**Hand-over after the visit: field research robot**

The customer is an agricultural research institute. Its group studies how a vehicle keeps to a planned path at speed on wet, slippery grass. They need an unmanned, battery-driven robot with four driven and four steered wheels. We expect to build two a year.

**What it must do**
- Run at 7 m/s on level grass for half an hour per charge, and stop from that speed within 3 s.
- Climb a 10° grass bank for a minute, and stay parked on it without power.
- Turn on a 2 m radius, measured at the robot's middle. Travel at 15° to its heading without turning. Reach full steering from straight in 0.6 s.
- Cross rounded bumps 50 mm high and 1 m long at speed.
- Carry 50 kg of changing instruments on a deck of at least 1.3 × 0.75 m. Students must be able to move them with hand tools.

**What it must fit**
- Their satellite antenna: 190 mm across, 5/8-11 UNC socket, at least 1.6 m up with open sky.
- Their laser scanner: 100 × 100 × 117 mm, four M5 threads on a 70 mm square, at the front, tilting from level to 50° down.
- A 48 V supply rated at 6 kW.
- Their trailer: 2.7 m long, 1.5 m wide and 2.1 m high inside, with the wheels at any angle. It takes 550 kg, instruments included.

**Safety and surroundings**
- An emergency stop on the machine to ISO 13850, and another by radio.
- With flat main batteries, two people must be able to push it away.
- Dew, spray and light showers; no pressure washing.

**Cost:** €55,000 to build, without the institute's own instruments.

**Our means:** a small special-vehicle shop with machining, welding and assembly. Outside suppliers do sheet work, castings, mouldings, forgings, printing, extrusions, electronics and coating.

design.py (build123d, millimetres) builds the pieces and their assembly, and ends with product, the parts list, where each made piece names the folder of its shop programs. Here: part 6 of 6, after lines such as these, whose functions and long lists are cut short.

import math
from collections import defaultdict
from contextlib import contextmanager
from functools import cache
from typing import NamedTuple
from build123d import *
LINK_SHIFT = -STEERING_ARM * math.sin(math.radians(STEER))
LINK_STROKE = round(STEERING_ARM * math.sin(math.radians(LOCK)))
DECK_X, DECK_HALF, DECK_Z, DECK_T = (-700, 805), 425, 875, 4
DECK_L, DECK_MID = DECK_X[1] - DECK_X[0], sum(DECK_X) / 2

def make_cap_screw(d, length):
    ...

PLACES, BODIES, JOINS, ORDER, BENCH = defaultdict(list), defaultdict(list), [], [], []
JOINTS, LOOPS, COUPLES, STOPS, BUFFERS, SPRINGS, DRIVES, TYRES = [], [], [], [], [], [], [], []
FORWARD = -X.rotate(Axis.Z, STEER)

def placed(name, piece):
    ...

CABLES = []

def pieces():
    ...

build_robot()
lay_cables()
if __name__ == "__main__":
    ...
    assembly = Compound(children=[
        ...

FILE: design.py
        *placed("Cap screw M5x60", make_cap_screw(5, 60)),  # Cap screw M5x60
        *placed("Cap screw M6x10", make_cap_screw(6, 10)),  # Cap screw M6x10
        *placed("Cap screw M6x12", make_cap_screw(6, 12)),  # Cap screw M6x12
        *placed("Cap screw M6x20", make_cap_screw(6, 20)),  # Cap screw M6x20
        *placed("Cap screw M6x25", make_cap_screw(6, 25)),  # Cap screw M6x25
        *placed("Cap screw M6x30", make_cap_screw(6, 30)),  # Cap screw M6x30
        *placed("Cap screw M6x55", make_cap_screw(6, 55)),  # Cap screw M6x55
        *placed("Cap screw M8x20", make_cap_screw(8, 20)),  # Cap screw M8x20
        *placed("Cap screw M8x25", make_cap_screw(8, 25)),  # Cap screw M8x25
        *placed("Cap screw M8x35", make_cap_screw(8, 35)),  # Cap screw M8x35
        *placed("Cap screw M8x40", make_cap_screw(8, 40)),  # Cap screw M8x40
        *placed("Cap screw M8x45", make_cap_screw(8, 45)),  # Cap screw M8x45
        *placed("Cap screw M8x55", make_cap_screw(8, 55)),  # Cap screw M8x55
        *placed("Cap screw M8x80", make_cap_screw(8, 80)),  # Cap screw M8x80
        *placed("Cap screw M8x100", make_cap_screw(8, 100)),  # Cap screw M8x100
        *placed("Cap screw M10x25", make_cap_screw(10, 25)),  # Cap screw M10x25
        *placed("Cap screw M10x35", make_cap_screw(10, 35)),  # Cap screw M10x35
        *placed("Cap screw M10x45", make_cap_screw(10, 45)),  # Cap screw M10x45
        *placed("Cap screw M10x50", make_cap_screw(10, 50)),  # Cap screw M10x50
    ])

    straight, full = -LINK_SHIFT, 0.9 * LINK_STROKE
    product = {
        "name": "Four-wheel-steered field research robot",
        "yearly": 2,
        "pieces": pieces(),
        "bodies": BODIES,
        "joins": JOINS,  # welds: MAG fillets on chassis, towers, wishbones and bumpers; TIG on the cabinets
        "joints": JOINTS,
        "stops": STOPS,
        "bends": BUFFERS,
        "loops": LOOPS,
        "couples": COUPLES,
        "springs": SPRINGS,
        "drives": DRIVES,
        "rolls": {"along": FORWARD, "wheels": TYRES},
        "tools": [{"on": "Deck plate-1", "at": (DECK_MID, 0, DECK_Z), "payload_kg": 50}],
        "carries": [{"on": ["Deck plate-1"], "newtons": 500}],
        # 48 V, 125 A, which the drives limit to 200 A: four batteries in series > terminal fuse 250 A > main fuse 200 A > isolator > contactor > fused
        #   distribution block (35 mm2) > four traction drives (two leads of 10 mm2 each), two steering drives and the brake chopper; back by the block and the
        #   minus bar. The circuit floats, and at 48 V the frame needs no earth.
        # Charging, 30 A: socket > fuse holder > main fuse, with the isolator open; back by the minus bar.
        # Isolator > fuse holder > both converters (15 A), and the battery gauge (1 A); back by the minus bar.
        # 24 V, 10 A, always on: converter > safety relay, beacon, panel meter, axle controllers, the drives' logic; and through its toggle > scanner.
        # 12 V, 10 A, switched on by its toggle: converter > computer, network switch, gyro; through the interface box > receiver, modem, camera.
        # 12 V, 16 A: payload battery with its fuse > payload converter > laptop; and > release converter.
        # Stop: the button's two contacts, the radio stop with its aerial on the mast, or the release toggle open the safety relay; the reset toggle closes it again.
        #   Its outputs go by the terminal strip and an 8 mm cable to each axle controller, and through that board's copper to the drives:
        #   RUN opens at once: it is the traction drives' quick stop, and they brake with the motors, from 8.2 m/s in 2.5 s. It also lights the ready lamp.
        #   STO1 and STO2 open after 3 s, and take the torque off in two channels. A third contact drops the contactor and BRAKES, so that wheel and steering brakes close.
        #   Controllers, encoders and the drives' logic stay on throughout.
        # Pushing a dead robot: release toggle > release converter, 24 V 5.4 A from the payload battery > RELEASE > the second lamp, a second transistor
        #   at each brake, and through a diode terminal > BRAKES. All six open, without relay, processor or main batteries.
        # Each wheel: motor, 36 A and 100 A peak, and brake, 1.2 A < power plug < 15 mm cable (3 x 6 mm2 and a pair) < its traction drive, from where the brake's
        #   pair goes on to the axle controller; that holds the open brake on half voltage, 7 W. Hall sensors, thermistor and encoder (RS-422) > encoder board >
        #   signal plug > 7 mm cable > the same drive, which feeds them 5 V. It starts on the Hall sensors, and cuts the current back by the thermistor: level
        #   grass asks 20 A, and 10 degrees of it 64 A, for a minute or two.
        # Each axle: steering motor, 20 A peak, with brake and encoder < servo plug < 10 mm hybrid cable < its steering drive, the brake's pair as above;
        #   link sensor > signal plug > 5 mm cable > axle controller.
        # Panel: each device > panel block > one cable with a slack loop > plug on the terminal strip. No heavy cable goes to the lid.
        # CAN, one line that the two axle controllers end with 120 ohm: drives, network switch, gyro. Ethernet: computer, network switch, scanner.
        # Coaxial: antenna > receiver, rod antenna > interface box, stop aerial > safety relay.
        # All but the single leads of the 48 V circuit are cables of several cores, whose cores, lugs and small plugs aren't drawn
        "cables": CABLES,
        "order": ORDER,
        "show": [
            {"move": {"roll": 900}, "seconds": 2},
            {"move": {"front steering": straight + full, "rear steering": straight - full}, "seconds": 1},
            {"move": {"front steering": straight - full, "rear steering": straight + full}, "seconds": 1},
            {"move": {"front steering": 0, "rear steering": 0}, "seconds": 1},
            {"move": {"roll": 1800}, "seconds": 2},
        ],
        "spec": {"grams": 420000, "size": [2395, 1255, 1864], "volts": 48, "watts": 6000},
    }
